Hello,

We build handling robots and sell them from our catalogue to firms that fit out packaging lines. Their customers stack cartons and sacks by hand at the end of the line, and backs and shifts are giving out. We want a floor-mounted four-axis palletizing arm that keeps the load level by its nature. We expect to sell 300 a year. It is a middle-priced product: cost matters, but an arm that stops a line costs us more.

It must carry 25 kg, gripper included, at a reach of 1,885 mm from the base axis. The load's centre may lie 200 mm below the flange, and its inertia about the flange axis may be 1.5 kg m². The base should turn through at least 300 degrees and the flange half a turn either way. We need 150 degrees a second on the main axes and 300 on the flange, and a return to a taught place within 0.1 mm. The arm may weigh 155 kg. It often works below a conveyor bridge, so nothing may rise above 1.9 m.

Halls are dusty, hosed down and between 0 and 40 °C; we promise IP56. When power fails the load must stay where it is, and the arm must know its position afterwards. An overrun at full speed with full load must not wreck it.

It stands on four M16 anchors on a 340 mm square. Grippers fit ISO 9409-1-80-6-M8 and need 24 V, signals and two 6 mm air lines close by. Our cabinet with four 200 V servo drives exists already; its cables must unplug at the base.

We machine, cut gears, work sheet and tube, weld, mould, print and paint in house, and have regular foundries, forges, extruders and suppliers of drives and standard parts.

Regards,
Product management

---

**What the load asks**

25 kg is 245 N. The flange has to hang level everywhere, so any moment from an off-centre load must go somewhere other than a wrist drive. The pallet work is mostly lifting and swinging, with long hours at far reach, so I size the shoulder there first.

For the levelling parts I allow 10 m/s² of horizontal braking. With the flange 125 mm ahead of the wrist pivot and 68 mm below it, the moment about the pivot is 245 × 0.125 = 30.6 N m from the load, 8.6 from the wrist's estimated 7 kg, and 25 × 10 × 0.268 = 67 from braking: 106 N m.

**Links, and who keeps the flange level**

I put the shoulder 225 mm ahead of the base axis and 500 mm up, with links of 790 and 770 mm. Opened to 160 degrees, they span 1,536 mm; adding 225 and 125 gives 1,886 mm. A straight elbow would add only 24 mm and sit at a dead point. A shoulder on the base axis would need a span of 1,760 mm, and the payload's torque there would rise from 377 to 431 N m.

A powered wrist tilt would level the flange, but each kilogram at the wrist costs 9.81 × 1.536 = 15 N m at the shoulder, and it would be a fifth axis. Two parallelograms do it with two thin rods and a rocker on the elbow axis. The rear cranks are 340 mm, the front ones 220 mm. Over the permitted motion both stay at least 22 degrees from folding. There the rear rod carries 106 / (0.34 × sin 22°) = 0.83 kN, the front one 1.3 kN. Steel tubes 20 mm across with 3 mm walls buckle near 20 kN.

The elbow could also be driven by a rod from a motor at the shoulder. That saves 12.8 kg at the elbow, which is 98 N m at full reach. But with a 340 mm crank the drive's 1,030 N m peak would put 8 kN into that rod near its dead point, and it needs its own crank and pivots. I put the motor on the elbow axis and accept the 98 N m.

**The four drives**

All motors have brakes and absolute encoders. I count on four fifths of motor torque through the gearing.

- Shoulder: a 10 N m motor and a 121:1 cycloidal reducer give 965 N m. The payload takes 377; with the arm's own weight I estimate 820. Peak torque is 1,960 N m.
- Elbow: 5.7 N m through 81:1 gives 365 N m. The payload takes 245 × 0.77 = 189 and the wrist about 53, which leaves 123 for the forearm itself.
- Base: the harness must pass a joint that turns 340 degrees. An outside loop would snag and get hosed, so the reducer is hollow and the motor stands beside its bore. A 22:70 spur pair and 36.75:1 make 117:1, so 8.4 N m becomes 785, with a peak of 2,340. I estimate 160 kg m² at full stretch; 150 degrees a second in 0.4 s asks about 1,050 N m. The reducer's bearings allow 3,920 N m of tipping; I estimate 2,520 at worst.
- Flange: a strain wave unit, 50:1, rated 39 N m. Bringing 1.5 kg m² to 300 degrees a second in 0.25 s takes 31 N m.

**Iron below, aluminium above**

At 300 a year, patterns and core boxes pay for themselves, while welded links would each need jigging and stress relief. Base and turret are sand-cast grey iron: stiff, cheap, and no load on shoulder or elbow. Lower arm, forearm, wrist, rocker and rod post are A356, heat treated by the foundry. The hollow links have walls of about 6 mm, 1.5 degrees of draft and windows that carry the cores and later the cables. Seats and joint faces are milled.

Cast aluminium will not stand the heads of the twelve M10 screws at the shoulder, so they bear on a 5 mm steel ring. Rods, pins and shafts are turned steel. Sheet plates and brackets are laser-cut, two of them bent. The turret cover is moulded ABS; its tool is dear for this volume and has to be spread over several years.

The wrist and the rocker each turn on two taper roller bearings with a spacer faced to set the preload. Each rod eye has two sealed ball bearings. The rods have M20 × 1.5 at one end and M20 × 1 at the other, so one turn changes the length by 0.5 mm until the flange is level.

**Running past the end**

Stops stand 1.5 to 2 degrees beyond the ranges of base, shoulder and elbow; the flange has none. At the base a 24 mm steel pin meets a lug. It yields right through at about 785 N m, or 19 kN with a 42 mm lever, against 11 kN from the drive's peak. But 160 kg m² at 172 degrees a second bring 720 J, which would bend it by 720 / 785 = 0.92 rad, or 53 degrees: too far to trust.

At the shoulder a lug crushes a hollow block of soft aluminium. Its 346 mm² yields at about 35 kN, and 25 mm of crush takes 870 J against an estimated 770. The elbow's blocks take 300 J against 240. If the drive still pushes at its peak, it adds 1,960 × 25 / 104 = 470 J and 1,030 × 15 / 109 = 140 J, too much for either.

The forearm's rise is different: a hard stop there would send its blow through the rods. A two-channel inductive switch loses its steel vane at 19 degrees above level, one degree past the controller's limit, and cuts the drives. The brakes must then stop the arm before the wrist meets its fork, which I put at about 35 degrees.

**Cables and water**

Power, signals and two air lines plug into a plate at the back of the base. The harness loops under the deck and rises through a 37 mm plastic guard in the hollow reducer. Its 0.95 m of free length twists by 170 / 0.95 = 179 degrees a metre. The guard's 0.08 mm press fit vanishes near 0 °C, so screw washers catch its lip.

One conduit takes the trunks past shoulder and elbow. Two thirds of the way along the forearm a plate offers the gripper's 24 V socket and two air couplings. A lithium cell keeps the encoders' counts, and a capacitor bridges its change.

A lip seal closes the turning seam; gaskets, foam and O-rings close base, turret and drives, with drains below. The links' windows stay open. The floor cover's low screw heads end only 1.5 mm above the floor, so the feet need a flat base.

**Putting it together**

The base reducer, gear housing and turret are joined first and lowered on to the base, which stands open underneath. The harness loop goes in and the floor is closed. Shoulder drive, lower arm, forearm, rocker and wrist follow, then post and rods. The harness is drawn on next, and the covers close last. Gauge pins in reamed holes set the zeros. The shoulder's stop carrier slides out backward with the arm in place, so crushed blocks are quick to replace.

**Check against the brief**

- 25 kg at 1,885 mm: met by calculation, at 1,886 mm; about 15 % of the shoulder's rated torque is left.
- Load centre and inertia: met by calculation for rods and flange drive; the flange bearing's tipping load is to be tested.
- Turning: met, 340 degrees at the base and a full turn either way at the flange.
- Speed: met, 172 degrees a second at base and shoulder, 212 at the elbow, 350 at the flange, all within motor speeds (the fastest, at the shoulder: 172 / 6 × 121 = 3,470 of 4,000 rpm).
- Return within 0.1 mm: to be tested. The spur flanks are not ground. Their 0.18 mm of lash becomes 0.13 mm at full reach if the load reverses, so places must be approached from one side.
- 155 kg: missed. I estimate 177 kg, of which base and turret with their drives are 125. That is the price of iron; turret and base must both be cast in A356. Beside 51 kg of drives and about 17 of smaller parts they hold some 56.5 kg of iron, so this saves 56.5 × (1 − 2.7 / 7.2) = 35 kg, which leaves 13 for thicker walls and the crush blocks; stiffness, threads, screw seats and stops then have to be worked out again, and the arm weighed.
- Below 1.9 m: met; the front rod's eye reaches 1.70 m.
- IP56 and 0 to 40 °C: missed at the elbow and wrist motors, which stand in the open and are IP65, for weaker jets; they must be IP66 or hooded. The rest is to be tested.
- Holding at power loss: met by calculation; the shoulder's 12 N m brake holds 12 × 121 = 1,450 N m against 820, and the elbow's 12 × 81 = 970 N m against less than 365.
- Position after a power cut: met while the backup cell is good; an AA cell's usual 2.4 Ah at 0.2 mA last 12,000 hours.
- Overrun: missed at the base, which needs a crush block instead of its pin, and at the forearm's rise; to be tested at shoulder and elbow, once they have longer blocks or a proven drive cut-off at contact. Pin and blocks are spent after a full-speed hit, and the forearm's rise relies on switch and brakes alone. With shoulder and elbow both at full speed it crosses the 16 degrees to the fork in 16 / (172 + 212) = 0.04 s, hardly time for a brake to close. A crush block between forearm and rocker must catch it early, since the front rod folds at 40 degrees; rods, pins, rocker, wrist and rod post must be worked out for the blow and may grow heavier.
- Anchors, gripper supply and plugs: met, with 18 mm holes on the 340 mm square, 24 V, six signals and two 6 mm air couplings within 300 mm of the wrist pivot, and two connectors at the base.
- Tool flange: met at rim, threads, recess and dowel hole. Tool flange and output ring are turned to the standard's 100 mm; at 108, flush with the reducer's case, only grippers that centre in the recess would fit.
- Middle price: not costed; it must be before release.
- Not stopping a line: not shown; the life of reducers, bearings and twisting harness has to be worked out, and the harness cycled.

Two limits of the working space remain. The wrist comes no nearer to the shoulder than 721 mm, so pallets need some distance. The forearm rises only 18 degrees, so the flange tops out at 1,460 mm.

The model that follows lacks these changes: lighter castings, the crush blocks of forearm and base, the remedy at the shoulder's and elbow's stops, and the tighter or hooded motors must all come before its release.

design.py (build123d, millimetres) builds the pieces and their assembly, and ends with product, the parts list, where each made piece names the folder of its shop programs. Its other words: bodies: what moves as one, the first standing still; joins: how the copies of a body hold; joints: a tree, each at 0 in the pose drawn; loops: pins that close a linkage; couples: gears, screws, belts and cables; cables: drawn only; order: each copy with the way it comes from, and how far; show: about six seconds of the product at work; stands: false if it is held, hung or bolted down; mounted: what a wall, door or bench holds; yearly: how many are made in a year; spec: the ratings, loads, sizes and flows of such a product; drives: what moves each axis; tools: tool points with their payload; unit: two parts of one bought reducer or screw. Part 1 of 5:

FILE: design.py
import functools
import math
from collections import namedtuple

from build123d import *


# ---- Skeleton: the arm points to -x, the motors look to -y ("near"), the rods run on the +y ("far") side
SHOULDER_OUT, SHOULDER_UP = 225, 500
LOWER_ARM, FOREARM = 790, 770
WRIST_OUT = 125
LEAN = 14  # the lower arm leans back, the forearm stands square to it
REAR_CRANK, REAR_ANGLE = 340, 28
FRONT_CRANK, FRONT_ANGLE = 220, 140
DRAFT = 1.5
SLOPE = math.tan(math.radians(DRAFT))
LEAD = 0.5  # lead-in of bores and spigots
FIT, CAP_FIT = 0.02, 0.1  # play of a pin or pilot in its H7 bore, and of the spigot of a cap
GRIP, DOWEL_GRIP = 0.03, 0.02  # interference of a bearing ring, and of a dowel
END_GAP = 0.5  # a shaft ends this short of the washer or sleeve that clamps its bearings
CORD, GROOVE_DEEP, GROOVE_WIDE = 2, 1.6, 2.7  # O-rings are squeezed by a fifth
SMALL_CORD, SMALL_DEEP = 1.5, 1.2
SHOULDER_RANGE, ELBOW_RANGE, TURRET_RANGE = (-104, 26), (-35, 70), 170  # from the pose as drawn
STEEPEST, DEEPEST = 18, -102  # the forearm's angle above level, which keeps each rod 22 degrees from its dead point
OVERRUN = 2  # from the end of a range to its hard stop


def polar(radius, angle, centre=(0, 0)):
    return centre[0] + radius * math.cos(math.radians(angle)), centre[1] + radius * math.sin(math.radians(angle))


def circle_of(count, diameter, start=0, centre=(0, 0)):
    return [polar(diameter / 2, start + 360 * k / count, centre) for k in range(count)]


def corners(x, y, centre=(0, 0)):
    return [(centre[0] + i * x, centre[1] + j * y) for i, j in ((1, 1), (-1, 1), (-1, -1), (1, -1))]


SHOULDER = (-SHOULDER_OUT, SHOULDER_UP)  # pivots as (x, z)
ELBOW = polar(LOWER_ARM, 90 - LEAN, SHOULDER)
WRIST = polar(FOREARM, 180 - LEAN, ELBOW)
ANCHOR = polar(REAR_CRANK, REAR_ANGLE, SHOULDER)
ROCKER_REAR = polar(REAR_CRANK, REAR_ANGLE, ELBOW)
ROCKER_FRONT = polar(FRONT_CRANK, FRONT_ANGLE, ELBOW)
HORN = polar(FRONT_CRANK, FRONT_ANGLE, WRIST)


def link_frame(pivot, angle=90):
    """The frame of a link: X leaves the pivot at this angle above +x, Z is the joint's axis, +y."""
    along = polar(1, angle)
    return Plane((pivot[0], 0, pivot[1]), (along[0], 0, along[1]), (0, 1, 0))


def up(z):
    return Plane.XY.offset(z)


def down(z):
    """A face that looks down; its own y runs against the piece's."""
    return Plane((0, 0, z), (1, 0, 0), (0, 0, -1))


# ---- Modelling helpers
def outline(points):
    """A face within the points (x, y) or (x, y, corner radius)."""
    if isinstance(points, Face):
        return points
    with BuildSketch() as sketch:
        Polygon(*[p[:2] for p in points], align=None)
        for p in points:
            if len(p) > 2 and p[2]:
                fillet(sketch.vertices().sort_by_distance((*p[:2], 0))[0], p[2])
    face = sketch.sketch.face()
    return face if face.normal_at().Z > 0 else -face


def belt(wheels):
    """A face within a belt laid anticlockwise round wheels (x, y, radius) and over corners (x, y, 0, fillet)."""
    runs = []
    for a, b in zip(wheels, wheels[1:] + wheels[:1]):
        side = math.degrees(math.atan2(b[1] - a[1], b[0] - a[0]) - math.acos((a[2] - b[2]) / math.dist(a[:2], b[:2])))
        runs.append((side, polar(a[2], side, a), polar(b[2], side, b)))
    with BuildSketch() as sketch:
        with BuildLine():
            for wheel, before, after in zip(wheels, runs[-1:] + runs, runs):
                if wheel[2]:
                    ThreePointArc(before[2], polar(wheel[2], before[0] + (after[0] - before[0]) % 360 / 2, wheel), after[1])
                Line(*after[1:])
        make_face()
        for wheel in wheels:
            if len(wheel) > 3:
                fillet(sketch.vertices().sort_by_distance((*wheel[:2], 0))[0], wheel[3])
    return sketch.sketch.face()


def turned(profile, at=Plane.XY):
    """A body of revolution about the Z of a plane, from its half section (r, z) or (r, z, corner radius)."""
    with BuildPart() as body:
        revolve(Plane.XZ * outline(profile), Axis.Z)
    return at * body.part.solid()


def disc(diameter, z0, z1, centre=(0, 0), at=Plane.XY):
    return at * Pos(*centre, min(z0, z1)) * Solid.make_cylinder(diameter / 2, abs(z1 - z0))


def boss(diameter, foot, top, centre=(0, 0), at=Plane.XY):
    """A cast boss of that diameter at its top, with draft down to its foot."""
    return turned([(0, foot), (diameter / 2 + SLOPE * abs(top - foot), foot), (diameter / 2, top), (0, top)], at * Pos(*centre))


def barrel(radius, z0, z1, parting, edge, centre=(0, 0), at=Plane.XY, stock=0):
    """A cast barrel, drafted both ways from the parting, with rounded edges; stock stands on its end faces."""
    ends = []
    for z, way in ((z0, -1), (z1, 1)):
        r = radius - SLOPE * abs(z - parting)
        flat = r - edge - 0.1
        pad = [(flat, z), (flat - 0.1 * stock, z + way * stock)] if stock and edge else []
        ends.append([(r, z, edge), *pad, (0, z + way * stock)] if edge else [(r - SLOPE * stock, z + way * stock), (0, z + way * stock)])
    return turned([*ends[0][::-1], (radius, parting), *ends[1]], at * Pos(*centre))


def prism(points, z0, z1, taper=0, at=Plane.XY):
    """An outline drawn at z0 and extruded to z1, narrowing by the taper."""
    face, way = up(z0) * outline(points), Vector(0, 0, z1 - z0)
    return at * (Solid.extrude_taper(face if z1 > z0 else -face, way, taper) if taper else Solid.extrude(face, way))


def oblong(length, width, radius, centre=(0, 0)):
    return [(*p, radius) for p in corners(length / 2, width / 2, centre)]


def sector(inner, outer, half_angle, corner, inset=0):
    """A piece of a ring about +x; its ends lie parallel to the radii at that angle, and so far inside them."""
    apex = (inset / math.sin(math.radians(half_angle)), 0)
    with BuildSketch() as sketch:
        Circle(outer)
        Circle(inner, mode=Mode.SUBTRACT)
        Polygon(apex, polar(2 * outer, -half_angle, apex), (2 * outer, 0), polar(2 * outer, half_angle, apex), align=None, mode=Mode.INTERSECT)
        fillet(sketch.vertices().filter_by(lambda v: abs(v.Y) > 1), corner)
    return sketch.sketch.face()


def slab(points, z0, z1, parting, edge):
    """A cast plate: its outline at the parting, drafted to both faces, their edges rounded."""
    with BuildPart() as plate:
        add(prism(points, parting, z1, DRAFT))
        add(prism(points, parting, z0, DRAFT))
        if edge:
            flats = plate.faces().filter_by(Plane.XY).sort_by(Axis.Z)
            fillet(flats[0].edges() + flats[-1].edges(), edge)
    return plate.part.solid()


def tube(bore, outside, z0, z1):
    return turned([(bore / 2, z0), (outside / 2, z0), (outside / 2, z1), (bore / 2, z1)])


def turn_points(points, angle, centre=(0, 0)):
    c, s = polar(1, angle)
    return [(centre[0] + p[0] * c - p[1] * s, centre[1] + p[0] * s + p[1] * c, *p[2:]) for p in points]


def between(rows, count):
    """Rows at even steps of their first column, on curves through the given rows that never overshoot."""
    steps = [b[0] - a[0] for a, b in zip(rows, rows[1:])]
    rates = [[(v - u) / h for u, v in zip(a, b)] for a, b, h in zip(rows, rows[1:], steps)]
    slopes = [rates[0], *([2 * p * q / (p + q) if p * q > 0 else 0 for p, q in zip(a, b)] for a, b in zip(rates, rates[1:])), rates[-1]]
    out = []
    for i in range(count):
        x = rows[0][0] + i * sum(steps) / (count - 1)
        k = min(sum(x >= r[0] for r in rows[1:]), len(steps) - 1)
        t, h = (x - rows[k][0]) / steps[k], steps[k]
        out.append([(1 + 2 * t) * (1 - t) ** 2 * a + t * (1 - t) ** 2 * h * p + t * t * (3 - 2 * t) * b + t * t * (t - 1) * h * q
                    for a, b, p, q in zip(rows[k], rows[k + 1], slopes[k], slopes[k + 1])])
    return out


def beam(rows, count, parting=None):
    """A limb lofted along X through rows (x, y0, y1, z0, z1, corner radius), drafted from the parting or from its middle."""
    sections = []
    for x, y0, y1, z0, z1, radius in between(rows, count):
        mid = (z0 + z1) / 2 if parting is None else parting
        low, high = (1.5 * SLOPE * abs(z - mid) for z in (z0, z1))
        ring = [(y1, mid), (y1 - high, z1, radius), (y0 + high, z1, radius), (y0, mid), (y0 + low, z0, radius), (y1 - low, z0, radius)]
        sections.append(Plane.YZ.offset(x) * outline(ring).outer_wire())
    return Solid.make_loft(sections)


# ---- Holes: a set is drilled from one face; the Z of that face points out of the metal
PITCH = {3: 0.5, 4: 0.7, 5: 0.8, 6: 1, 8: 1.25, 10: 1.5}
POINT, HSS_POINT = (math.tan(math.radians(90 - angle / 2)) for angle in (140, 118))  # of the drills
Holes = namedtuple("Holes", "face points d depth kind through pitch sink point", defaults=("plain", True, 0, None, POINT))


def plain(face, points, d, depth, sink=None):
    """Clearance holes right through; sink: diameter and depth of a counterbore."""
    return Holes(face, points, d, depth, sink=sink)


def blind(face, points, d, depth, sink=None):
    return Holes(face, points, d, depth, through=False, sink=sink)


def tapped(face, points, d, depth, through=False, pitch=0, sink=None):
    return Holes(face, points, d, depth, "tapped", through, pitch or PITCH[d], sink)


def reamed(face, points, d, depth, through=False, sink=None):
    return Holes(face, points, d, depth, "reamed", through, 0, sink)


def pilot_hole(holes):
    """Diameter and full depth of the drill that comes first."""
    if holes.kind == "tapped":
        return round(holes.d - holes.pitch + 0.001, 1), holes.depth + 3 * holes.pitch
    return (round(holes.d) - 0.25, holes.depth + 1.5) if holes.kind == "reamed" else (holes.d, holes.depth)


def drill(*sets):
    """Cuts these sets of holes out of the part in hand."""
    cutters = []
    for holes in sets:
        r, (first, deep) = holes.d / 2, pilot_hole(holes)
        mouth = [(0, 1), (holes.sink[0] / 2, 1), (holes.sink[0] / 2, -holes.sink[1]), (r, -holes.sink[1])] if holes.sink else [(0, 1), (r, 1)]
        if holes.through:
            floor = [(r, -holes.depth - 1), (0, -holes.depth - 1)]
        else:
            floor = [(r, -holes.depth), (first / 2, -holes.depth), (first / 2, -deep), (0, -deep - holes.point * first / 2)]
        cutter = turned(mouth + floor)
        cutters += [holes.face * Pos(*p) * cutter for p in holes.points]
    add(cutters, mode=Mode.SUBTRACT)


def seats(holes, lift=0, frame=Plane.XY):
    """Where the screws of these holes stand: on the face or in the counterbores, or that far above."""
    return [frame.location * holes.face.location * Pos(*p, lift - (holes.sink[1] if holes.sink else 0)) for p in holes.points]


def flipped(points):
    """Points of the XY plane as a face that looks down has them."""
    return [(x, -y) for x, y in points]


def on_rim(radius, angle, z, centre=(0, 0)):
    """A face that looks outward from a round wall."""
    return Plane((*polar(radius, angle, centre), z), (0, 0, 1), (*polar(1, angle), 0))


def seat(d, face, depth, way=1, centre=(0, 0)):
    """The room of a bored seat with its lead-in; way 1 if it opens upward."""
    r = d / 2
    return turned([(0, face + way), (r + LEAD, face + way), (r + LEAD, face), (r, face - way * LEAD), (r, face - way * depth), (0, face - way * depth)], Plane.XY * Pos(*centre))


def sealed_seat(d, face, depth, way=1):
    """A seat with a step at its mouth, for an O-ring round the spigot that enters it."""
    return [disc(d + 2 * GROOVE_WIDE, face + way, face - way * GROOVE_DEEP), seat(d, face - way * GROOVE_DEEP, depth - GROOVE_DEEP, way)]


# ---- Hard stops of shoulder and elbow: a cast lug meets a hollow block of soft aluminium, which crushes at 100 N/mm2 and is then replaced
# Shoulder: 35 kN at R104, over the 26 kN of the drive's peak and gravity; 25 mm of crush take up 870 J, where 25 kg at full speed bring 580 J with the rotor, and gravity 190 J more
# Elbow: 20 kN at R109, over 12 kN; 15 mm take up 300 J, against 205 J and 35 J
Block = namedtuple("Block", "wide high long bore")  # radial, along the axis, along the blow
SHOULDER_BLOCK, ELBOW_BLOCK, BLOCK_FLOOR = Block(20, 25, 40, 14), Block(20, 20, 26, 16), 4
ZERO_PIN = 6  # each axis is brought to the pose as drawn by a gauge pin in reamed holes


def block_hole(block):
    return plain(up(block.long), [(0, 0)], 6.6, block.long, (block.bore, block.long - BLOCK_FLOOR))


def block_thread(radius, angle, way, z, depth, back=0, lean=0, centre=(0, 0)):
    """The thread of a block on a face that lies that far behind the radius at this angle, and leans by its draft; way 1 if it looks anticlockwise."""
    at = polar(-back, angle + 90 * way, polar(radius, angle, centre))
    return tapped(Plane((*at, z), (*polar(1, angle), 0), (*polar(1, angle + 90 * way), lean)), [(0, 0)], 6, depth)


def lug_plan(angle, inner, outer, near, far, corner=3):
    """A lug that lies beside the radius at that angle, from near to far on its anticlockwise side."""
    return turn_points(oblong(outer - inner, abs(far - near), corner, ((inner + outer) / 2, (near + far) / 2)), angle)


# ---- Bought drive units: outer sizes, ratios and torques are those of their class
# Cycloidal reducers: the output face lies on z = 0, the motor stands toward +z
Cycloid = namedtuple("Cycloid", "flange_d pilot_d nose_d output_d nose flange pilot_end length case_pcd case_screws case_m output_pcd output_spread dowel bore sun crank planet_z ratio")
REDUCER_1 = Cycloid(250, 214, 210, 196, 8, (22, 46), 68, 68, 233, 16, 8, 164, (-27, -9, 9, 27), polar(82, 240), 76, 72, 62, 58, 36.75)
REDUCER_2 = Cycloid(222, 190, 184, 170, 8, (30, 52), 70, 80, 206, 16, 8, 136, (-27, -9, 9, 27), (-48, 0), 40, 16, 40, 2, 121)
REDUCER_3 = Cycloid(159, 136, 132, 120, 10, (30, 46), 66, 66, 148, 16, 6, 92, (-23, 0, 23), (-30, 0), 36, 14, 28, 2, 81)
DOWEL_D, DOWEL_IN = 8, 10
# A diamond pin clocks each output to its link, and is the second of each pair of dowels: it bears on two lands, and leaves the distance of the two fits free
DIAMOND_PLAY, DIAMOND_NECK = 0.01, 0.8  # its g6 head, and the undercut between head and shank
SCREW_RING = (13.8, SMALL_DEEP)  # seat of an O-ring in the wet face of an output; it grips the ring by its rim, so that this stays in while the link is fitted
# Servo motors: the flange face lies on z = 0, the shaft points to -z
Servo = namedtuple("Servo", "frame flange_t body cap cap_d pilot_d pilot_h pcd hole shaft_d shaft_l key end_m")
SERVO_2200 = Servo(130, 12, 135, 28, 80, 110, 5, 145, 9, 19, 40, 6, 8)
SERVO_2600 = SERVO_2200._replace(body=150)
SERVO_1500 = Servo(130, 12, 102, 22, 80, 110, 5, 145, 9, 19, 40, 6, 8)
SERVO_400 = Servo(60, 7, 109, 3, 36, 50, 3, 70, 5.5, 14, 30, 5, 5)
SHAFT_COLLAR = 8  # from the flange face to the shaft's shoulder


def output_screws(unit):
    return [polar(unit.output_pcd / 2, group + a) for group in (60, 180, 300) for a in unit.output_spread]


def case_screws(unit, start=None):
    return circle_of(unit.case_screws, unit.case_pcd, 180 / unit.case_screws if start is None else start)


def motor_screws(motor, angle=0, centre=(0, 0)):
    return circle_of(4, motor.pcd, 45 + angle, centre)


# ---- Base
FOOT, FOOT_WAIST, FOOT_T, FOOT_RELIEF, EAR = 400, 378, 22, 7, 58
DRUM_R, DRUM_FOOT_R, DRUM_TOP, SEAM = 183, 186.5, 198, 200
BASE_WALL, BOX_WALL, BASE_PARTING = 6, 5, 14
BASE_MOUTH = 336
SEAT_LOW, SEAT_TOP, REDUCER_1_Z, SEAT_RIM, SEAT_D, SEAT_BORE = 59, 72, 78, 82, 208, 132
DECK_R, DECK_EDGE, DECK_T = 119, 100, 8  # the deck is a cone, which leads the tipping moment from the seat up into the wall
GROMMET_D, GROMMET_H, GROMMET_RIM = 42, 16, (50, 3)
COLLAR_D, COLLAR_END, COLLAR_Z = 58, 196, 43  # it holds the grommet that seals the box from the room under the deck
BOX_END, BOX_W, BOX_LOW, BOX_TOP, BOX_RIM = 331, 250, 10, 146, 16
BOX_OPENING = oblong(218, 110, 10)  # the nuts behind the plate keep 3 from its cored edge
NECK_W, NECK_END, FLARE_END = 140, 225, 257
LUG_OUT, LUG_W, LUG_LOW, LUG_TOP = 219, 34, 178, 236  # zero marks of axis 1; the base's is also its hard stop
LUG_ROOT, LUG_BACKING = 164, (156, 154, 173)  # a pad inside the drum backs it, below the screws of the gear housing: inner face, underside, top
SEAL_REBATE, BEAD_R, BEAD_LOW = (352, 5), 173.5, 188  # for the lip seal of the seam, in a bead inside the rim
DRAIN_1_R, DRAIN_1_ANGLE, DRAIN_1_Z, DRAIN_1_RIB = 80, 120, 64, 18  # old grease leaves reducer 1 through its output face and a rib of the deck
DRAIN_1_AT = polar(DRAIN_1_R, DRAIN_1_ANGLE)
BOX_FACE = Plane((BOX_END, 0, (BOX_LOW + BOX_TOP) / 2), (0, 1, 0), (1, 0, 0))
BOX_H = BOX_TOP - BOX_LOW
ANCHOR_HOLES = plain(down(0), corners(170, 170), 18, FOOT_T)  # M16 anchors
FOOT_DOWELS = reamed(down(0), [(180, 150), (-180, -150)], 12, FOOT_T, True)
FOAM_SET, FLOOR_BOSS_D = 2, 10  # the floor cover is drawn against bosses, which set the squeeze of its foam
FLOOR_COVER_THREADS = tapped(down(FOOT_RELIEF - FOAM_SET), circle_of(6, 352, 30), 5, 10)
CARRIER_1_HOLES = plain(down(SEAT_LOW), flipped(output_screws(REDUCER_1)), 11, REDUCER_1_Z - SEAT_LOW, (20, 2))
DECK_DRAINS = plain(up(SEAT_TOP), circle_of(8, 226, DRAIN_1_ANGLE + 22.5), 9, SEAT_TOP - SEAT_LOW)  # they also hold the casting on the mill
CARRIER_1_DOWEL = reamed(up(REDUCER_1_Z), [REDUCER_1.dowel], DOWEL_D - DOWEL_GRIP, DOWEL_IN)
DRAIN_1_PORT = blind(up(REDUCER_1_Z), [DRAIN_1_AT], 11, REDUCER_1_Z - DRAIN_1_Z + 5, SCREW_RING)
DRAIN_1_THREAD = tapped(on_rim(DRUM_FOOT_R - 1, DRAIN_1_ANGLE, DRAIN_1_Z), [(0, 0)], 10, 12, pitch=1)
DRAIN_1_WAY = blind(DRAIN_1_THREAD.face, [(0, 0)], 9, DRUM_FOOT_R - 1 - DRAIN_1_R)
ZERO_1_AT = (14 - LUG_OUT, 0)
BASE_ZERO = reamed(up(DRUM_TOP), [ZERO_1_AT], ZERO_PIN, DRUM_TOP - LUG_ROOT - 4, True)
BOX_THREADS = tapped(BOX_FACE, corners(115, 61) + corners(40, 61), 5, 10)
EARTH_AT, EARTH_LUG = (92, -30), 14  # on a lug inside the box, spot-faced bare
EARTH_THREAD = tapped(BOX_FACE.offset(-EARTH_LUG), [EARTH_AT], 6, 14, sink=(24, 2))


def foot_outline():
    a, b = FOOT / 2, FOOT_WAIST / 2
    ear = [(b, a - EAR - 18, 10), (a, a - EAR, 10), (a, a, 25), (a - EAR, a, 10), (a - EAR - 18, b, 10)]
    return [p for k in range(4) for p in turn_points(ear, 90 * k)]


def box_plan(wall, end):
    side = [(120, NECK_W / 2 - wall), (NECK_END + wall / 2, NECK_W / 2 - wall, 8), (FLARE_END + wall / 2, BOX_W / 2 - wall, 8), (end, BOX_W / 2 - wall)]
    return [(p[0], -p[1], *p[2:]) for p in side] + side[::-1]


def ear_pad(stock=0):
    a, b = FOOT / 2 - 1, FOOT / 2 - EAR
    return prism([(a, b - 4, 6), (a, a, 24), (b - 4, a, 6), (b - 4, b + 8, 6), (b + 8, b - 4, 6)], FOOT_RELIEF + 1, -stock, 3)


def base_lug(stock=0):
    return prism([(-LUG_OUT, LUG_LOW, 3), (-DRUM_R + 4, LUG_ROOT), (-DRUM_R + 4, DRUM_TOP + stock), (-LUG_OUT, DRUM_TOP + stock)], -LUG_W / 2, LUG_W / 2, at=Plane.XZ)


def base_skin(stock=0):
    with BuildPart() as skin:
        add(slab(foot_outline(), FOOT_RELIEF, FOOT_T, BASE_PARTING, 2.5))
        add([Rot(0, 0, 90 * k) * ear_pad(stock) for k in range(4)])
        add([boss(FLOOR_BOSS_D, FOOT_RELIEF + 1, FOOT_RELIEF - FOAM_SET, p) for p in FLOOR_COVER_THREADS.points])
        add(turned([(0, FOOT_T - 2), (DRUM_FOOT_R, FOOT_T - 2), (DRUM_R, DRUM_TOP + stock), (0, DRUM_TOP + stock)]))
        add(slab(box_plan(0, BOX_END + 2 * stock + 8 * (not stock)), BOX_LOW, BOX_TOP, BASE_PARTING, 3))
        if not stock:
            split(bisect_by=BOX_FACE, keep=Keep.BOTTOM)
    return skin.part


def lug_backing():
    inner, low, top = LUG_BACKING
    return prism([(-DRUM_FOOT_R, low - 10), (-inner, low, 3), (-inner, top, 3), (0.5 - BEAD_R, top), (0.5 - BEAD_R, BEAD_LOW + 2), (-DRUM_FOOT_R, BEAD_LOW + 2)], -100, 100, at=Plane.XZ)


def base_room(reach=1):
    """The hollow above and below the deck and in the connector box"""
    top_r, low_r, end = DRUM_R - BASE_WALL, DRUM_FOOT_R - BASE_WALL - 1, BOX_END - BOX_RIM
    bore = SEAT_BORE / 2
    with BuildPart() as room:
        add(turned([(0, -reach), (BASE_MOUTH / 2, -reach), (BASE_MOUTH / 2, FOOT_T, 3), (low_r, FOOT_T, 4), (low_r, DECK_EDGE, 4), (DECK_R, SEAT_LOW, 8),
                    (bore, SEAT_LOW, 4), (bore, SEAT_RIM + 1), (0, SEAT_RIM + 1)]))
        add(prism(oblong(DRAIN_1_RIB, 60, 4, (0, DRAIN_1_Z + 18)), DRAIN_1_R - 12, DRUM_R, at=Plane.YZ.rotated((0, 0, DRAIN_1_ANGLE))), mode=Mode.SUBTRACT)
        add(turned([(0, SEAT_RIM), (SEAT_D / 2, SEAT_RIM, 2), (SEAT_D / 2 + 1, SEAT_TOP, 2), (DECK_R + DECK_T, SEAT_TOP, 8), (low_r, DECK_EDGE + DECK_T, 4), (top_r, BEAD_LOW - 4),
                    (BEAD_R, BEAD_LOW), (BEAD_R, DRUM_TOP + reach), (0, DRUM_TOP + reach)]).cut(lug_backing()))
        add(slab(box_plan(BOX_WALL, end), BOX_LOW + BOX_WALL, BOX_TOP - BOX_WALL, BASE_PARTING + 10, 4).cut(disc(2 * DRUM_FOOT_R, 0, SEAM)))
        add(disc(COLLAR_D, COLLAR_END - GROMMET_H - 4, COLLAR_END, (0, COLLAR_Z), Plane.YZ), mode=Mode.SUBTRACT)
        add(disc(GROMMET_D, BASE_MOUTH / 2 - 15, COLLAR_END + 1, (0, COLLAR_Z), Plane.YZ))
        add(prism(BOX_OPENING, -BOX_RIM - 6, reach, at=BOX_FACE))
        add(prism(oblong(40, 20, 6, (EARTH_AT[0] + 12, EARTH_AT[1])), -EARTH_LUG - 22, -EARTH_LUG, at=BOX_FACE), mode=Mode.SUBTRACT)
    return room.part


def make_base():
    with BuildPart() as base:
        add(base_skin())
        add(base_lug())
        add(base_room(), mode=Mode.SUBTRACT)
        add([seat(REDUCER_1.output_d, SEAT_RIM, SEAT_RIM - REDUCER_1_Z), disc(SEAL_REBATE[0], DRUM_TOP - SEAL_REBATE[1], SEAM)], mode=Mode.SUBTRACT)
        drill(DRAIN_1_WAY)
        drill(ANCHOR_HOLES, FOOT_DOWELS, FLOOR_COVER_THREADS, CARRIER_1_HOLES, CARRIER_1_DOWEL, DECK_DRAINS, DRAIN_1_PORT, DRAIN_1_THREAD, BOX_THREADS, EARTH_THREAD, BASE_ZERO)
    return base.part


# ---- Axis 1: gear housing under the turret
GEAR_MODULE, CENTRE_TEETH, PINION_TEETH, BACKLASH = 2, 70, 22, 0.09
MOTOR_1_AT = (GEAR_MODULE * (CENTRE_TEETH + PINION_TEETH) / 2, 0)
HOUSING_D, HOUSING_LOW, HOUSING_PARTING, SKIRT_D = 340, 184, 192, 254
SKIRT_LOW = REDUCER_1_Z + REDUCER_1.flange[1]
SKIRT_SEAT, GEAR_ROOM_D, PINION_ROOM_D, PINION_ROOM_LOW = 24, 198, 54, 153
PINION_SCREW_ROOM = (24, 5)
CENTRE_BEARING, CENTRE_BEARING_Z = (55, 72, 9), 179  # 6811
MOTOR_BOSS_D, MOTOR_BOSS_LOW = 20, 177  # they keep the threads of motor and bridge out of the grease
TUBE_D, TUBE_BORE, TUBE_TOP, TUBE_SEAL = 45, 40, 208, (45, 62, 8)
TURRET_SCREWS = [polar(160, a) for a in range(54, 307, 28)]
TURRET_DOWELS = [polar(160, a) for a in (96, 264)]
HOUSING_HOLES = plain(down(HOUSING_LOW), flipped(TURRET_SCREWS), 9, SEAM - HOUSING_LOW, (17, 2))
HOUSING_DOWELS = reamed(up(SEAM), TURRET_DOWELS, DOWEL_D, SEAM - HOUSING_LOW, True)
CASE_1_THREADS = tapped(down(SKIRT_LOW), flipped(case_screws(REDUCER_1)), 8, 20)
MOTOR_1_THREADS = tapped(up(SEAM), motor_screws(SERVO_2200, 0, MOTOR_1_AT), 8, 15)
BRIDGE_THREADS = tapped(up(SEAM), [(-60, -16), (-60, 16)], 6, 12)
HOUSING_DRAINS = plain(up(SEAM), [polar(143, a) for a in (135, 225)], 8, SEAM - HOUSING_LOW)  # no water stands on the plate; they also hold it on the mill
GREASE_1_PORT = tapped(up(SEAM), [(-45, -45)], 10, SEAM - HOUSING_LOW, True, 1)  # in from the nipple, over the gears and down through the reducer


def gear_housing_casting(stock=0):
    pilot = REDUCER_1.pilot_d / 2 - (stock or 3)
    with BuildPart() as casting:
        add(barrel(HOUSING_D / 2, HOUSING_LOW, SEAM + stock, HOUSING_PARTING, 0))
        add(turned([(0, HOUSING_LOW + 1), (SKIRT_D / 2 + 8, HOUSING_LOW + 1), (SKIRT_D / 2 + 1.5, HOUSING_LOW - 6, 8), (SKIRT_D / 2, SKIRT_LOW - stock), (0, SKIRT_LOW - stock)]))
        add(turned([(0, SKIRT_LOW - 5), (pilot, SKIRT_LOW - 5), (pilot - 1, SKIRT_LOW + SKIRT_SEAT - 2), (GEAR_ROOM_D / 2, SKIRT_LOW + SKIRT_SEAT - 2), (GEAR_ROOM_D / 2 - 1, HOUSING_LOW, 3), (0, HOUSING_LOW)]), mode=Mode.SUBTRACT)
        add(boss(CENTRE_BEARING[1] + 14, HOUSING_LOW + 1, CENTRE_BEARING_Z - stock))
        add([boss(MOTOR_BOSS_D, HOUSING_LOW + 1, MOTOR_BOSS_LOW, p) for p in MOTOR_1_THREADS.points + BRIDGE_THREADS.points])
    return casting.part


def make_gear_housing():
    with BuildPart() as housing:
        add(gear_housing_casting())
        add(seat(REDUCER_1.pilot_d, SKIRT_LOW, SKIRT_SEAT, -1), mode=Mode.SUBTRACT)
        add(seat(SERVO_2200.pilot_d, SEAM, SERVO_2200.pilot_h + 1, 1, MOTOR_1_AT), mode=Mode.SUBTRACT)
        add([disc(PINION_ROOM_D, PINION_ROOM_LOW, SEAM, MOTOR_1_AT), disc(PINION_SCREW_ROOM[0], PINION_ROOM_LOW - PINION_SCREW_ROOM[1], SEAM, MOTOR_1_AT)], mode=Mode.SUBTRACT)
        add(seat(TUBE_SEAL[1], SEAM, TUBE_SEAL[2]), mode=Mode.SUBTRACT)
        add([disc(TUBE_D + 9, HOUSING_LOW - 1, SEAM), disc(CENTRE_BEARING[1] - 7, HOUSING_LOW, CENTRE_BEARING_Z + CENTRE_BEARING[2] + 0.6), seat(CENTRE_BEARING[1] - GRIP, CENTRE_BEARING_Z, CENTRE_BEARING[2], -1)], mode=Mode.SUBTRACT)
        drill(HOUSING_HOLES, HOUSING_DOWELS, CASE_1_THREADS, MOTOR_1_THREADS, BRIDGE_THREADS, HOUSING_DRAINS, GREASE_1_PORT)
    return housing.part


# ---- Turret: a bowl that swells out of the seam, cut by a hood; they meet in the crease
# bowl rows: z, front x, rear x, half width, fullness of the front
BOWL = [(192, -181, 181, 182.5, 2), (230, -206, 193, 187, 2), (260, -231, 203, 190, 2), (300, -261, 216, 192, 2.1), (340, -288, 226, 192, 2.2),
        (380, -310, 232, 192, 2.4), (420, -328, 234, 192, 2.7), (470, -340, 234, 192, 3)]
# hood rows: x, top, half widths at these shares of the height
HOOD_FOOT, HOOD_LEVELS = 180, (0.04, 0.23, 0.42, 0.62, 0.81, 0.94)
HOOD = [(-370, 465, 170, 118, 78, 55, 48, 34), (-300, 465, 185, 134, 90, 62, 51, 37), (-225, 465, 200, 152, 106, 73, 54, 39),
        (-160, 452, 205, 166, 126, 90, 59, 38), (-100, 418, 205, 177, 148, 118, 85, 48), (-40, 404, 202, 182, 161, 138, 108, 66),
        (30, 403, 202, 182, 162, 140, 111, 69), (88, 398, 192, 172, 152, 130, 102, 65), (136, 379, 173, 154, 135, 114, 88, 55),
        (175, 342, 148, 130, 112, 93, 70, 43), (205, 292, 114, 100, 86, 70, 52, 31), (229, 225, 66, 58, 50, 41, 30, 18)]
TURRET_WALL = 6
RING = link_frame(SHOULDER)
RING_R, RING_NEAR, RING_FAR = 127, -60, 58
CASE_2_SEAT, GEAR_2_FLOOR, MOTOR_2_Z, RING_BORE, RING_ROOM = 0, -30, -52, 230, 236
MOTOR_PAD_D, RING_WEB, RING_HOLLOW = 160, -42, -32  # the pad keeps the motor's threads out of the grease
FLOOR_T, FLOOR_BORE, MOTOR_BAY = 14, 300, 336
PAD_Y, PAD_Z, PAD_X, PAD_L, PAD_W, PAD_HOLES, PAD_EDGE = 190, 245, 53, 68, 24, 45, 1.5
POST_PAD_X = 32
GLAND_AT, GLAND_Y = (-110, 290), 160
# The cover stands on one milled flat, behind a bulkhead that is an arc in plan; its feet meet that flat and set the squeeze of the foam to a third
COVER_TILT = 6
COVER_SEAT = Plane((0, 0, 328)).rotated((0, COVER_TILT, 0))
ARCH_AT, ARCH_R, BULKHEAD_T, COVER_LEDGE, LEDGE_T = (-238, 0), 200, 5, 13, 6
COVER_WHEELS = [(65, 0, 129), (85, 13, 107), (33, -61, 196), (-14, -30, 161)]  # the arcs of the dome's far half at the seat: x, y, radius
COVER_WALL, COVER_PLAY, COVER_GAP, COVER_FOAM = 3, 2, 4, 6
COVER_RIM = COVER_SEAT.offset(COVER_GAP)
COVER_SCREWS, COVER_BOSS = [(x, side * y) for x, y in ((-52, 117), (165, 70)) for side in (-1, 1)], (22, 21)
NEAR_SIDE, FAR_SIDE = Plane.XZ, Plane((0, 0, 0), (-1, 0, 0), (0, 1, 0))
# The stop of axis 2 lies in a notch in the ring's rear: a steel carrier with a block on each side, keyed in a slot, which is drawn out backward with the arm in place
STOP_2_R, STOP_2_ANGLE, STOP_2_SPLAY, STOP_2_STRUCK = 104, 90, 21.5, 14  # each block lies on the tangent that far round, and its free end that far past the radius
CARRIER_W, CARRIER_END, CARRIER_LOW, NOTCH_W, NOTCH_LOW, NOTCH_BEVEL, STOP_PAD_W, STOP_PAD_CORNER = 36, 164, 23, 116, 31, 4, 78, 8
CARRIER_SCREWS = [(133, 0), (153, 0)]  # outside the hub of the lower arm
STOP_2 = RING.rotated((0, STOP_2_ANGLE, 0))
# The stop pin of axis 1 hangs in a boss on the turret's back and meets the base's lug
STOP_PIN_D, STOP_PIN_AT, STOP_BOSS_D, STOP_BOSS_LOW, STOP_BOSS_TOP = 24, (212, 0), 50, 240, 294
STOP_PIN_IN, STOP_GROOVE_Z = 46, 275
ZERO_2_R, ZERO_2_ANGLE, ZERO_2_TOP = 137, 18, 50  # from the lower arm's line
CUP_WAY = (RING_NEAR + 8, -25)  # wide enough for the plugs of motor 2
CUP_SCREWS = circle_of(5, 230)
TURRET_THREADS = tapped(down(SEAM), flipped(TURRET_SCREWS), 8, FLOOR_T, True)
TURRET_DOWEL_HOLES = reamed(down(SEAM), flipped(TURRET_DOWELS), DOWEL_D - DOWEL_GRIP, DOWEL_IN)
CASE_2_THREADS = tapped(RING.offset(CASE_2_SEAT), case_screws(REDUCER_2), 8, 17)
CARRIER_THREADS = tapped(STOP_2.offset(CARRIER_LOW), CARRIER_SCREWS, 10, 19)
STOP_PIN_THREAD = tapped(on_rim(STOP_BOSS_D / 2, 0, STOP_GROOVE_Z, STOP_PIN_AT), [(0, 0)], 6, (STOP_BOSS_D - STOP_PIN_D) / 2, True)
RING_BACK = Plane(RING.origin, RING.x_dir, -RING.z_dir)
MOTOR_2_THREADS = tapped(RING_BACK.offset(-MOTOR_2_Z), motor_screws(SERVO_2600), 8, 15)
CUP_THREADS = tapped(RING_BACK.offset(-RING_NEAR), CUP_SCREWS, 6, 13)
PAD_THREADS = tapped(NEAR_SIDE.offset(PAD_Y), corners(PAD_X, PAD_HOLES / 2, (0, PAD_Z)), 10, 12)  # for the transport brackets
POST_THREADS = tapped(FAR_SIDE.offset(PAD_Y), corners(POST_PAD_X, PAD_HOLES / 2, (-ANCHOR[0], PAD_Z)), 10, 17)
POST_DOWEL_HOLES = reamed(FAR_SIDE.offset(PAD_Y), [(-ANCHOR[0] + k * POST_PAD_X, PAD_Z) for k in (-1, 1)], DOWEL_D - DOWEL_GRIP, DOWEL_IN)
GLAND_THREAD = tapped(FAR_SIDE.offset(GLAND_Y), [(-GLAND_AT[0], GLAND_AT[1])], 32, 45, True, 1.5)
COVER_THREADS = tapped(COVER_SEAT, COVER_SCREWS, 5, 12)
NIPPLE_THREAD = tapped(NEAR_SIDE.offset(PAD_Y), [(14, 225)], 10, 22, True, 1)  # the nipple outside, the hose's fitting inside
SPARE_THREAD = tapped(Plane((-237, 83, 295), z_dir=(-0.73, 0.4, -0.56)), [(0, 0)], 16, 10, True, 1.5)  # a spare cable entry
GREASE_2_INLET = tapped(Plane(RING.location * on_rim(RING_R - 0.6, STOP_2_ANGLE - 360 / REDUCER_2.case_screws, -24).location), [(0, 0)], 10, 32, True, 1)  # on the motor's side of reducer 2
TURRET_ZERO = reamed(down(SEAM), [ZERO_1_AT], ZERO_PIN, 12)
RING_ZERO = reamed(RING.offset(ZERO_2_TOP), [polar(ZERO_2_R, LEAN + ZERO_2_ANGLE)], ZERO_PIN, ZERO_2_TOP + 4, True)


def bowl(wall=0):
    rows, sections = between(BOWL, 9), []
    for k, (z, x0, x1, half, full) in enumerate(rows):
        a, b = rows[max(k - 1, 0)], rows[min(k + 1, len(rows) - 1)]
        front, rear = (wall * math.hypot(1, (b[i] - a[i]) / (b[0] - a[0])) for i in (1, 2))
        x0, x1, ring = x0 + front, x1 - rear, []
        for c, s in circle_of(32, 2):
            n = full if c < 0 else 2
            swell = (abs(c) ** n + abs(s) ** n) ** (-1 / n)
            ring.append(((x0 + x1) / 2 + (x1 - x0) / 2 * c * swell, (half - wall) * s * swell, z))
        sections.append(Wire([Edge.make_spline(ring, periodic=True, parameters=list(range(33)))]))
    return Solid.make_loft(sections)


def hood(wall=0):
    rows, sections = between(HOOD, 24), []
    arches = [[Vector(x, w, HOOD_FOOT + t * (top - HOOD_FOOT)) for w, t in zip(widths, HOOD_LEVELS)] + [Vector(x, 0, top)] for x, top, *widths in rows]
    for k, arch in enumerate(arches[:-1] if wall else arches):
        side = []
        for i, p in enumerate(arch):
            run = arch[min(i + 1, 6)] - arch[max(i - 1, 0)]
            out = Vector(0, 1, 0) if i == 0 else Vector(0, 0, 1) if i == 6 else Vector(0, run.Z, -run.Y).normalized()
            along = arches[min(k + 1, len(arches) - 1)][i] - arches[max(k - 1, 0)][i]
            side.append(p - out * wall * math.hypot(1, along.dot(out) / along.X))
        line = [Vector(p.X, -p.Y, p.Z) for p in side[:-1]] + side[::-1]
        sections.append(Wire([Edge.make_spline(line, parameters=[0, 1, 2, 3, 4, 4.9, 6, 7.1, 8, 9, 10, 11, 12]), Edge.make_line(line[-1], line[0])]))
    return Solid.make_loft(sections)


@functools.cache
def turret_shell(wall=0):
    return bowl(wall).intersect(hood(wall)).solid()


def behind_arch(radius, z0, z1):
    """All that lies between these heights over the cover's seat, behind the arc of that radius."""
    return prism(corners(200, 180, (60, 0)), z0, z1, at=COVER_SEAT).cut(disc(2 * radius, z0 - 1, z1 + 1, ARCH_AT, COVER_SEAT)).solid()


def cover_plan(inset, ears=0):
    """The dome's outline on its seat, or an opening that far inside it which passes round the screws."""
    half = [(x, y, r - inset) for x, y, r in COVER_WHEELS] + [(-125, 88 - inset, 0)]
    with BuildSketch() as plan:
        add(belt(half + [(x, -y, r) for x, y, r in half[:0:-1]]))
        with Locations(ARCH_AT):
            Circle(ARCH_R + max(inset, 0.5), mode=Mode.SUBTRACT)
        if ears:
            with Locations(*COVER_SCREWS):
                Circle(ears / 2, mode=Mode.SUBTRACT)
    return plan.sketch.faces().sort_by(SortBy.AREA)[-1]


def stop_boss():
    with BuildPart() as lump:
        add(prism(belt([(*STOP_PIN_AT, STOP_BOSS_D / 2), (DRUM_R - 5, STOP_BOSS_D / 2 + 12, 0), (DRUM_R - 5, -STOP_BOSS_D / 2 - 12, 0)]), STOP_BOSS_LOW - 1, STOP_BOSS_TOP + 1))
        add(Plane.XZ * slab(corners(100, (STOP_BOSS_TOP - STOP_BOSS_LOW) / 2, (STOP_PIN_AT[0], (STOP_BOSS_TOP + STOP_BOSS_LOW) / 2)), -50, 50, 0, 0), mode=Mode.INTERSECT)
    return lump.part.solid()


def stop_pad(stock=0):
    plan = oblong(2 * (CARRIER_END - RING_R), STOP_PAD_W, STOP_PAD_CORNER, (RING_R, 0))
    return prism(plan, 0, NOTCH_LOW + stock, DRAFT, STOP_2).fuse(prism(plan, 0, -8, 35, STOP_2)).solid()


def notch_bevel(side, off):
    """The line that bevels the corner between the notch's wall and the outside of the ring, or one that far outside it"""
    angle = math.degrees(math.asin(NOTCH_W / 2 / RING_R))
    out = (angle - 90) / 2
    middle = polar(off - NOTCH_BEVEL, out, polar(RING_R, angle))
    return [(x, side * y) for x, y in (polar(10, out + turn, middle) for turn in (90, -90))]


def turret_pad(x, side, stock=0):
    """A pad with a rounded rim; stock stands on its flat."""
    with BuildPart() as pad:
        add(prism(oblong(PAD_W + 4, PAD_L + 4, PAD_W / 2, (x, PAD_Z)), -side * 115, -side * PAD_Y, DRAFT, Plane.XZ))
        fillet(pad.faces().sort_by(Axis((0, 0, 0), (0, side, 0)))[-1].edges(), PAD_EDGE)
        if stock:
            inset = PAD_EDGE + 0.1
            add(prism(oblong(PAD_W - 2 * inset, PAD_L - 2 * inset, PAD_W / 2 - 2 - inset, (x, PAD_Z)), -side * PAD_Y, -side * (PAD_Y + stock), 2 * DRAFT, Plane.XZ))
    return pad.part


def turret_skin(stock=0):
    lug = [(-LUG_OUT, SEAM - 4), (-DRUM_R + 10, SEAM - 4), (-DRUM_R + 10, LUG_TOP + 8), (-LUG_OUT, LUG_TOP + 8)]
    scoops = [turned([(0, face), (RING_R + 3, face), (RING_R + 9, face + 60 * way), (0, face + 60 * way)], RING) for face, way in ((RING_NEAR + 3, -1), (RING_FAR - 3, 1))]
    with BuildPart() as skin:
        add(turret_shell())
        add([*scoops, behind_arch(ARCH_R + stock, stock, 100)], mode=Mode.SUBTRACT)  # room for the cup, the lower arm's hub and the cover
        add([barrel(RING_R, RING_NEAR, RING_FAR, 0, 2, at=RING, stock=stock), stop_boss(), stop_pad(stock),
             *[turret_pad(k * PAD_X, -1, stock) for k in (-1, 1)], *[turret_pad(ANCHOR[0] + k * POST_PAD_X, 1, stock) for k in (-1, 1)],
             boss(54 - 2 * SLOPE * stock, 100, GLAND_Y + stock, GLAND_THREAD.points[0], FAR_SIDE), boss(18, 150, PAD_Y + stock, NIPPLE_THREAD.points[0], NEAR_SIDE),
             Plane.XZ * slab(lug, -LUG_W / 2, LUG_W / 2, 0, 0), RING * slab(lug_plan(LEAN + ZERO_2_ANGLE, RING_R - 7, ZERO_2_R + 10, -10, 10, 8), -4, ZERO_2_TOP, 0, 2)])
    return skin.part


def ring_room(stock, reach):
    far, near, pilot, motor = RING_BORE / 2, RING_ROOM / 2, REDUCER_2.pilot_d / 2 - 3, SERVO_2600.pilot_d / 2 - 3
    ring = turned([(0, RING_FAR + reach), (far + SLOPE * (RING_FAR + reach - CASE_2_SEAT - 3), RING_FAR + reach), (far, CASE_2_SEAT + 3, 2), (pilot, CASE_2_SEAT + 3), (pilot, GEAR_2_FLOOR + 3), (motor, GEAR_2_FLOOR + 3),
                   (motor, MOTOR_2_Z - 3), (MOTOR_PAD_D / 2, MOTOR_2_Z - 3), (MOTOR_PAD_D / 2 + 1, RING_WEB, 3), (94, RING_WEB, 4), (104, RING_HOLLOW, 4), (near, RING_HOLLOW, 4),
                   (near + SLOPE * (RING_HOLLOW - RING_NEAR + reach), RING_NEAR - reach), (0, RING_NEAR - reach)], RING)
    lug = prism([(near - 13, -10, 9), (near + 6, -10), (near + 6, 10), (near - 13, 10, 9)], GEAR_2_FLOOR, RING_NEAR - stock - 0.01, DRAFT)
    return ring.cut(*[RING * Rot(0, 0, math.degrees(math.atan2(y, x))) * lug for x, y in CUP_SCREWS])


def turret_room(stock=0, reach=1):
    """The hollow of the turret and of its ring"""
    floor, (ear, deep) = SEAM + FLOOR_T, COVER_BOSS
    with BuildPart() as room:
        add(turret_shell(TURRET_WALL))
        add([disc(700, HOOD_FOOT - 10, floor), disc(2 * RING_R - 4, -100, 100, at=RING), *[disc(2 * RING_R + 26, face, 150 * way, at=RING) for face, way in ((RING_NEAR + 9, -1), (RING_FAR - 9, 1))],
             behind_arch(ARCH_R - BULKHEAD_T, -LEDGE_T, 100), *[disc(ear, -deep, 0, p, COVER_SEAT) for p in COVER_SCREWS],
             *[disc(22, -26, 0, p, POST_THREADS.face) for p in POST_THREADS.points], *[disc(22, -22, 0, p, PAD_THREADS.face) for p in PAD_THREADS.points],
             disc(24, -NIPPLE_THREAD.depth, 0, NIPPLE_THREAD.points[0], NIPPLE_THREAD.face), disc(STOP_BOSS_D + 6, STOP_BOSS_LOW - 4, STOP_BOSS_TOP + 2, STOP_PIN_AT)], mode=Mode.SUBTRACT)
        add([disc(FLOOR_BORE, SEAM - reach, floor + 2), prism([(0, 0), polar(300, -42), polar(300, 42)], SEAM - reach, floor + 2).intersect(disc(MOTOR_BAY, 0, SHOULDER_UP)).solid(),
             prism(cover_plan(COVER_LEDGE, ear + 0.5), -LEDGE_T - 1, reach, at=COVER_SEAT), ring_room(stock, reach),
             prism(oblong(44, 56, 8, (-RING_R, 0)), *CUP_WAY, at=RING)])  # the last is the cable way from the cup
    return room.part


def make_turret():
    with BuildPart() as turret:
        add(turret_skin())
        add(turret_room(), mode=Mode.SUBTRACT)
        add([disc(700, HOOD_FOOT - 10, SEAM), seat(STOP_PIN_D, STOP_BOSS_LOW, STOP_PIN_IN, -1, STOP_PIN_AT),
             RING * disc(REDUCER_2.flange_d + 4, CASE_2_SEAT, 10), RING * seat(REDUCER_2.pilot_d, CASE_2_SEAT, CASE_2_SEAT - GEAR_2_FLOOR),
             RING * disc(MOTOR_PAD_D + 4, MOTOR_2_Z - 5, MOTOR_2_Z), RING * seat(SERVO_2600.pilot_d, MOTOR_2_Z, GEAR_2_FLOOR - MOTOR_2_Z + 1, -1),
             *[prism(corners(40, width / 2, (RING_R, 0)), low, RING_FAR + 1, at=STOP_2) for width, low in ((NOTCH_W, NOTCH_LOW), (CARRIER_W, CARRIER_LOW))]], mode=Mode.SUBTRACT)
        add([prism(notch_bevel(side, 0) + notch_bevel(side, 10)[::-1], NOTCH_LOW, RING_FAR + 1, at=STOP_2) for side in (-1, 1)], mode=Mode.SUBTRACT)
        drill(TURRET_THREADS, TURRET_DOWEL_HOLES, CASE_2_THREADS, MOTOR_2_THREADS, CUP_THREADS, PAD_THREADS, POST_THREADS, POST_DOWEL_HOLES, GLAND_THREAD,
              COVER_THREADS, NIPPLE_THREAD, SPARE_THREAD, GREASE_2_INLET, TURRET_ZERO, RING_ZERO, CARRIER_THREADS, STOP_PIN_THREAD)
    return turret.part


# The cover is moulded on its seat: z = 0 is its rim; each screw stands in a niche that is open at its floor
COVER_LUG, NICHE_D, COVER_FOOT_D, COVER_HIGH = 3, 15, 11, 90
GATE_POST_D, GATE_POST_AT = 3, (176, 0)  # it hangs from the dome over the seat's opening, where the gate's vestige touches nothing
OFF_SEAT = COVER_RIM.location.inverse()

def cover_front(inset):
    """What lies before the cover's front wall, or before a face that far behind it."""
    r = ARCH_R + COVER_PLAY + inset
    return turned([(0, 0), (r, 0), (r + SLOPE * COVER_HIGH, COVER_HIGH), (0, COVER_HIGH)], Plane.XY * Pos(*ARCH_AT))


def cover_dome(wall):
    with BuildPart() as dome:
        add(OFF_SEAT * turret_shell(wall))
        add(prism(corners(160, 180, (60, 0)), 0, COVER_HIGH), mode=Mode.INTERSECT)
        add([cover_front(wall), *[boss(NICHE_D + 2 * wall, COVER_HIGH, COVER_LUG - 2 * wall, p) for p in COVER_SCREWS]], mode=Mode.SUBTRACT)
    return dome.part


def cover_block():
    """The cover as if it were solid."""
    with BuildPart() as block:
        add(cover_dome(0))
        add([boss(GATE_POST_D, 0, -COVER_GAP, GATE_POST_AT), *[boss(COVER_FOOT_D, 0, -COVER_GAP, p) for p in COVER_SCREWS]])
    return block.part


def cover_room():
    with BuildPart() as room:
        add(cover_dome(COVER_WALL))
        fillet(room.edges().sort_by(SortBy.LENGTH)[-1], COVER_WALL / 2)  # between front wall and dome
        add(boss(GATE_POST_D, COVER_HIGH, -COVER_GAP, GATE_POST_AT), mode=Mode.SUBTRACT)
    return [room.part, *[disc(5.5, -COVER_GAP, COVER_LUG, p) for p in COVER_SCREWS]]


def make_turret_cover():
    with BuildPart() as cover:
        add(cover_block())
        add(cover_room(), mode=Mode.SUBTRACT)
    return cover.part


# ---- Motor cup, in the ring's frame
CUP_FLANGE_R, CUP_FLANGE_T, CUP_STEP_R, CUP_STEP, CUP_R, CUP_END_R, CUP_END, CUP_EDGE, CUP_WALL = 124, 12, 103, 20, 95, 90, -236, 20, 4
BULGE_W, BULGE_R, BULGE_END = 72, 115, -214
CUP_HOLES = plain(down(RING_NEAR - CUP_FLANGE_T), flipped(CUP_SCREWS), 6.6, CUP_FLANGE_T, (14, 5))


def cup_bulge(wall, mouth):
    return prism(oblong(80, BULGE_W + 12 - 2 * wall, 18 - wall, (40 - BULGE_R + wall, 0)), mouth, BULGE_END + wall, 4)


def cup_skin(stock=0):
    mouth, flange = RING_NEAR + stock, RING_NEAR - CUP_FLANGE_T
    with BuildPart() as skin:
        add(turned([(0, mouth), (CUP_FLANGE_R, mouth), (CUP_FLANGE_R - 0.4, flange, 3), (CUP_STEP_R + 0.3, flange, 2), (CUP_STEP_R, RING_NEAR - CUP_STEP, 3),
                    (CUP_R, RING_NEAR - CUP_STEP, 3), (CUP_END_R, CUP_END, CUP_EDGE), (0, CUP_END)]))
        add(cup_bulge(0, RING_NEAR - 2))
    return skin.part


def cup_room():
    mouth = RING_NEAR + 3
    with BuildPart() as room:
        add(turned([(0, mouth), (CUP_STEP_R - CUP_WALL, mouth), (CUP_STEP_R - CUP_WALL - 0.5, RING_NEAR - 8), (CUP_R - CUP_WALL, RING_NEAR - 16), (CUP_END_R - CUP_WALL, CUP_END + CUP_WALL, CUP_EDGE - CUP_WALL), (0, CUP_END + CUP_WALL)]))
        add(cup_bulge(CUP_WALL, mouth))
    return room.part


def make_motor_cup():
    with BuildPart() as cup:
        add(cup_skin())
        add(cup_room(), mode=Mode.SUBTRACT)
        drill(CUP_HOLES)
    return cup.part


def cup_gasket_window():
    with BuildSketch() as window:
        Circle(RING_ROOM / 2)
        with Locations(*CUP_SCREWS):
            Circle(8.5, mode=Mode.SUBTRACT)
        fillet(window.vertices().filter_by(lambda v: abs(v.Y) > 1 and math.hypot(v.X, v.Y) > RING_ROOM / 2 - 0.1), 4)
    return window.sketch.face()


# ---- Lower arm: X runs from the shoulder to the elbow, Y to the rear
ARM = link_frame(SHOULDER, 90 - LEAN)
ARM_NEAR, ARM_FAR, ARM_PARTING, ARM_WALL, ARM_EDGE = 62, 128, 75, 6, 11
HEAD, HEAD_R = (LOWER_ARM, 0), 88
ARM_OUTLINE = [(10, 0, 120), (430, -80, 0, 1500), (*HEAD, HEAD_R), (390, 60, 0, 1500), (120, 62, 0, 60)]
ARM_WINDOWS, WINDOW = [(253, -15), (540, 0)], (82, 50)
ARM_INLET = (172, -34)
OUTPUT_2_Z, HUB_BOSS, HUB_PLATE, HUB_DISH = 52, 46, 76, 196
OUTPUT_3_Z, HEAD_PLATE, HEAD_DISH, STUB_D = 68, 88, 140, 120
HUB_LUG, HUB_LUG_HALF, HUB_LUG_TIP = (93.5, 114), 26, 32  # the hub's two lugs swing in the ring, over the heads of the case screws
HUB_LUG_ANGLES = [STOP_2_ANGLE - LEAN - end - way * (OVERRUN + STOP_2_SPLAY + HUB_LUG_HALF) for end, way in zip(SHOULDER_RANGE, (-1, 1))]
STOP_3_R, STOP_3_ANGLES, LEDGE = 109, (200, 148), (95, 123, 38)  # a block sits on each end of the ledge
STOP_3_Z = LEDGE[2] + ELBOW_BLOCK.high / 2
ZERO_3_ANGLE = sum(STOP_3_ANGLES) / 2
ZERO_MARK_AT, ZERO_MARK_Z = (143, -24), ARM_NEAR - 9  # of axis 2
HUB_RING_T = 5  # a steel ring spreads the load of the hub's screws
BUFFER_AT, BUFFER_PAD = (338, -15), 57  # a rubber bumper on the near face; it is none of the hard stops
BRACKET_Z, BRACKET_SCREWS = 50, [(368, 22), (402, 40)]
HUB_HOLES = plain(up(HUB_PLATE), output_screws(REDUCER_2), 11, HUB_PLATE - OUTPUT_2_Z)
GREASE_2_OUTLET = tapped(up(HUB_PLATE), [(45, 0)], 10, HUB_PLATE - OUTPUT_2_Z, True, 1)  # on the output's side of reducer 2
DRAIN_3_R, DRAIN_3_Z = 40, (OUTPUT_3_Z + HEAD_PLATE) / 2  # from the output's side of reducer 3 to the end of the head
DRAIN_3_PORT = blind(down(OUTPUT_3_Z), [(LOWER_ARM + DRAIN_3_R, 0)], 6, DRAIN_3_Z - OUTPUT_3_Z)
DRAIN_3_THREAD = tapped(on_rim(HEAD_R, 0, DRAIN_3_Z, HEAD), [(0, 0)], 10, 12, pitch=1)
DRAIN_3_WAY = blind(DRAIN_3_THREAD.face, [(0, 0)], 9, HEAD_R - DRAIN_3_R + 5)
HEAD_HOLES = plain(up(HEAD_PLATE), turn_points(output_screws(REDUCER_3), 0, HEAD), 11, HEAD_PLATE - OUTPUT_3_Z)
HUB_DOWEL = reamed(down(OUTPUT_2_Z), [REDUCER_2.dowel], DOWEL_D - DOWEL_GRIP, DOWEL_IN)
HEAD_DOWEL = reamed(down(OUTPUT_3_Z), turn_points([REDUCER_3.dowel], 0, HEAD), DOWEL_D - DOWEL_GRIP, DOWEL_IN)
HUB_SEALS = plain(down(OUTPUT_2_Z), flipped(HUB_HOLES.points), HUB_HOLES.d, 2, SCREW_RING)
HEAD_SEALS = plain(down(OUTPUT_3_Z), flipped(HEAD_HOLES.points), HEAD_HOLES.d, 2, SCREW_RING)
ARM_TOOLING = plain(down(ARM_NEAR), [polar(106, a) for a in (-55, 55)] + [polar(80, a, HEAD) for a in (160, 200)], 8, ARM_FAR - ARM_NEAR)  # they hold the casting on the mill
HUB_ZERO = reamed(down(ARM_NEAR), flipped([polar(ZERO_2_R, ZERO_2_ANGLE)]), ZERO_PIN, ARM_WALL, True)
LEDGE_ZERO = reamed(down(LEDGE[2]), flipped([polar(STOP_3_R, ZERO_3_ANGLE, HEAD)]), ZERO_PIN, 12)
STOP_3_THREADS = [block_thread(STOP_3_R, a, way, STOP_3_Z, 14, SLOPE * (ARM_NEAR + 2 - STOP_3_Z), -SLOPE, HEAD) for a, way in zip(STOP_3_ANGLES, (1, -1))]
BUFFER_THREAD = tapped(down(BUFFER_PAD), flipped([BUFFER_AT]), 8, 15, True)
BRACKET_THREADS = tapped(down(BRACKET_Z), flipped(BRACKET_SCREWS), 6, ARM_NEAR + ARM_WALL - BRACKET_Z, True)


def arm_window(centre, inner, outer):
    return prism(oblong(WINDOW[0] + 2, WINDOW[1] + 2, WINDOW[1] / 2, centre), inner, outer, 2)


def lower_arm_skin(stock=0):
    inner, outer, top = LEDGE
    ledge = Pos(*HEAD) * Rot(0, 0, ZERO_3_ANGLE) * sector(inner, outer, STOP_3_ANGLES[0] - ZERO_3_ANGLE, 2)
    lug = prism(sector(*HUB_LUG, HUB_LUG_HALF, 2, STOP_2_STRUCK - 0.8), ARM_PARTING, HUB_LUG_TIP, DRAFT)
    tie = prism(sector(HUB_LUG[0] - 8, STOP_2_R, HUB_LUG_HALF, 2, STOP_2_STRUCK + 1), ARM_NEAR + 1, HUB_BOSS + 2, DRAFT)
    with BuildPart() as skin:
        add(slab(belt(ARM_OUTLINE), ARM_NEAR, ARM_FAR, ARM_PARTING, ARM_EDGE))
        add(boss(REDUCER_2.nose_d - 2, ARM_NEAR + 1, HUB_BOSS - stock))
        add(prism(ledge, ARM_NEAR + 2, top, DRAFT))
        add([Rot(0, 0, a) * part for a in HUB_LUG_ANGLES for part in (lug, tie)])
        add(prism(oblong(16, 46, 3, ZERO_MARK_AT), ARM_NEAR + 1, ZERO_MARK_Z, 3))
        add(boss(50, ARM_NEAR + 1, BUFFER_PAD - stock, BUFFER_AT))
        add([boss(16, ARM_NEAR + 1, BRACKET_Z - stock, p) for p in BRACKET_SCREWS])
        for centre, d, floor in (((0, 0), HUB_DISH, HUB_PLATE + 2), (HEAD, HEAD_DISH, HEAD_PLATE + 4)):
            add(turned([(0, floor), (d / 2 - 2, floor, 6), (d / 2, ARM_FAR + 1), (0, ARM_FAR + 1)], Plane.XY * Pos(*centre)), mode=Mode.SUBTRACT)
    return skin.part
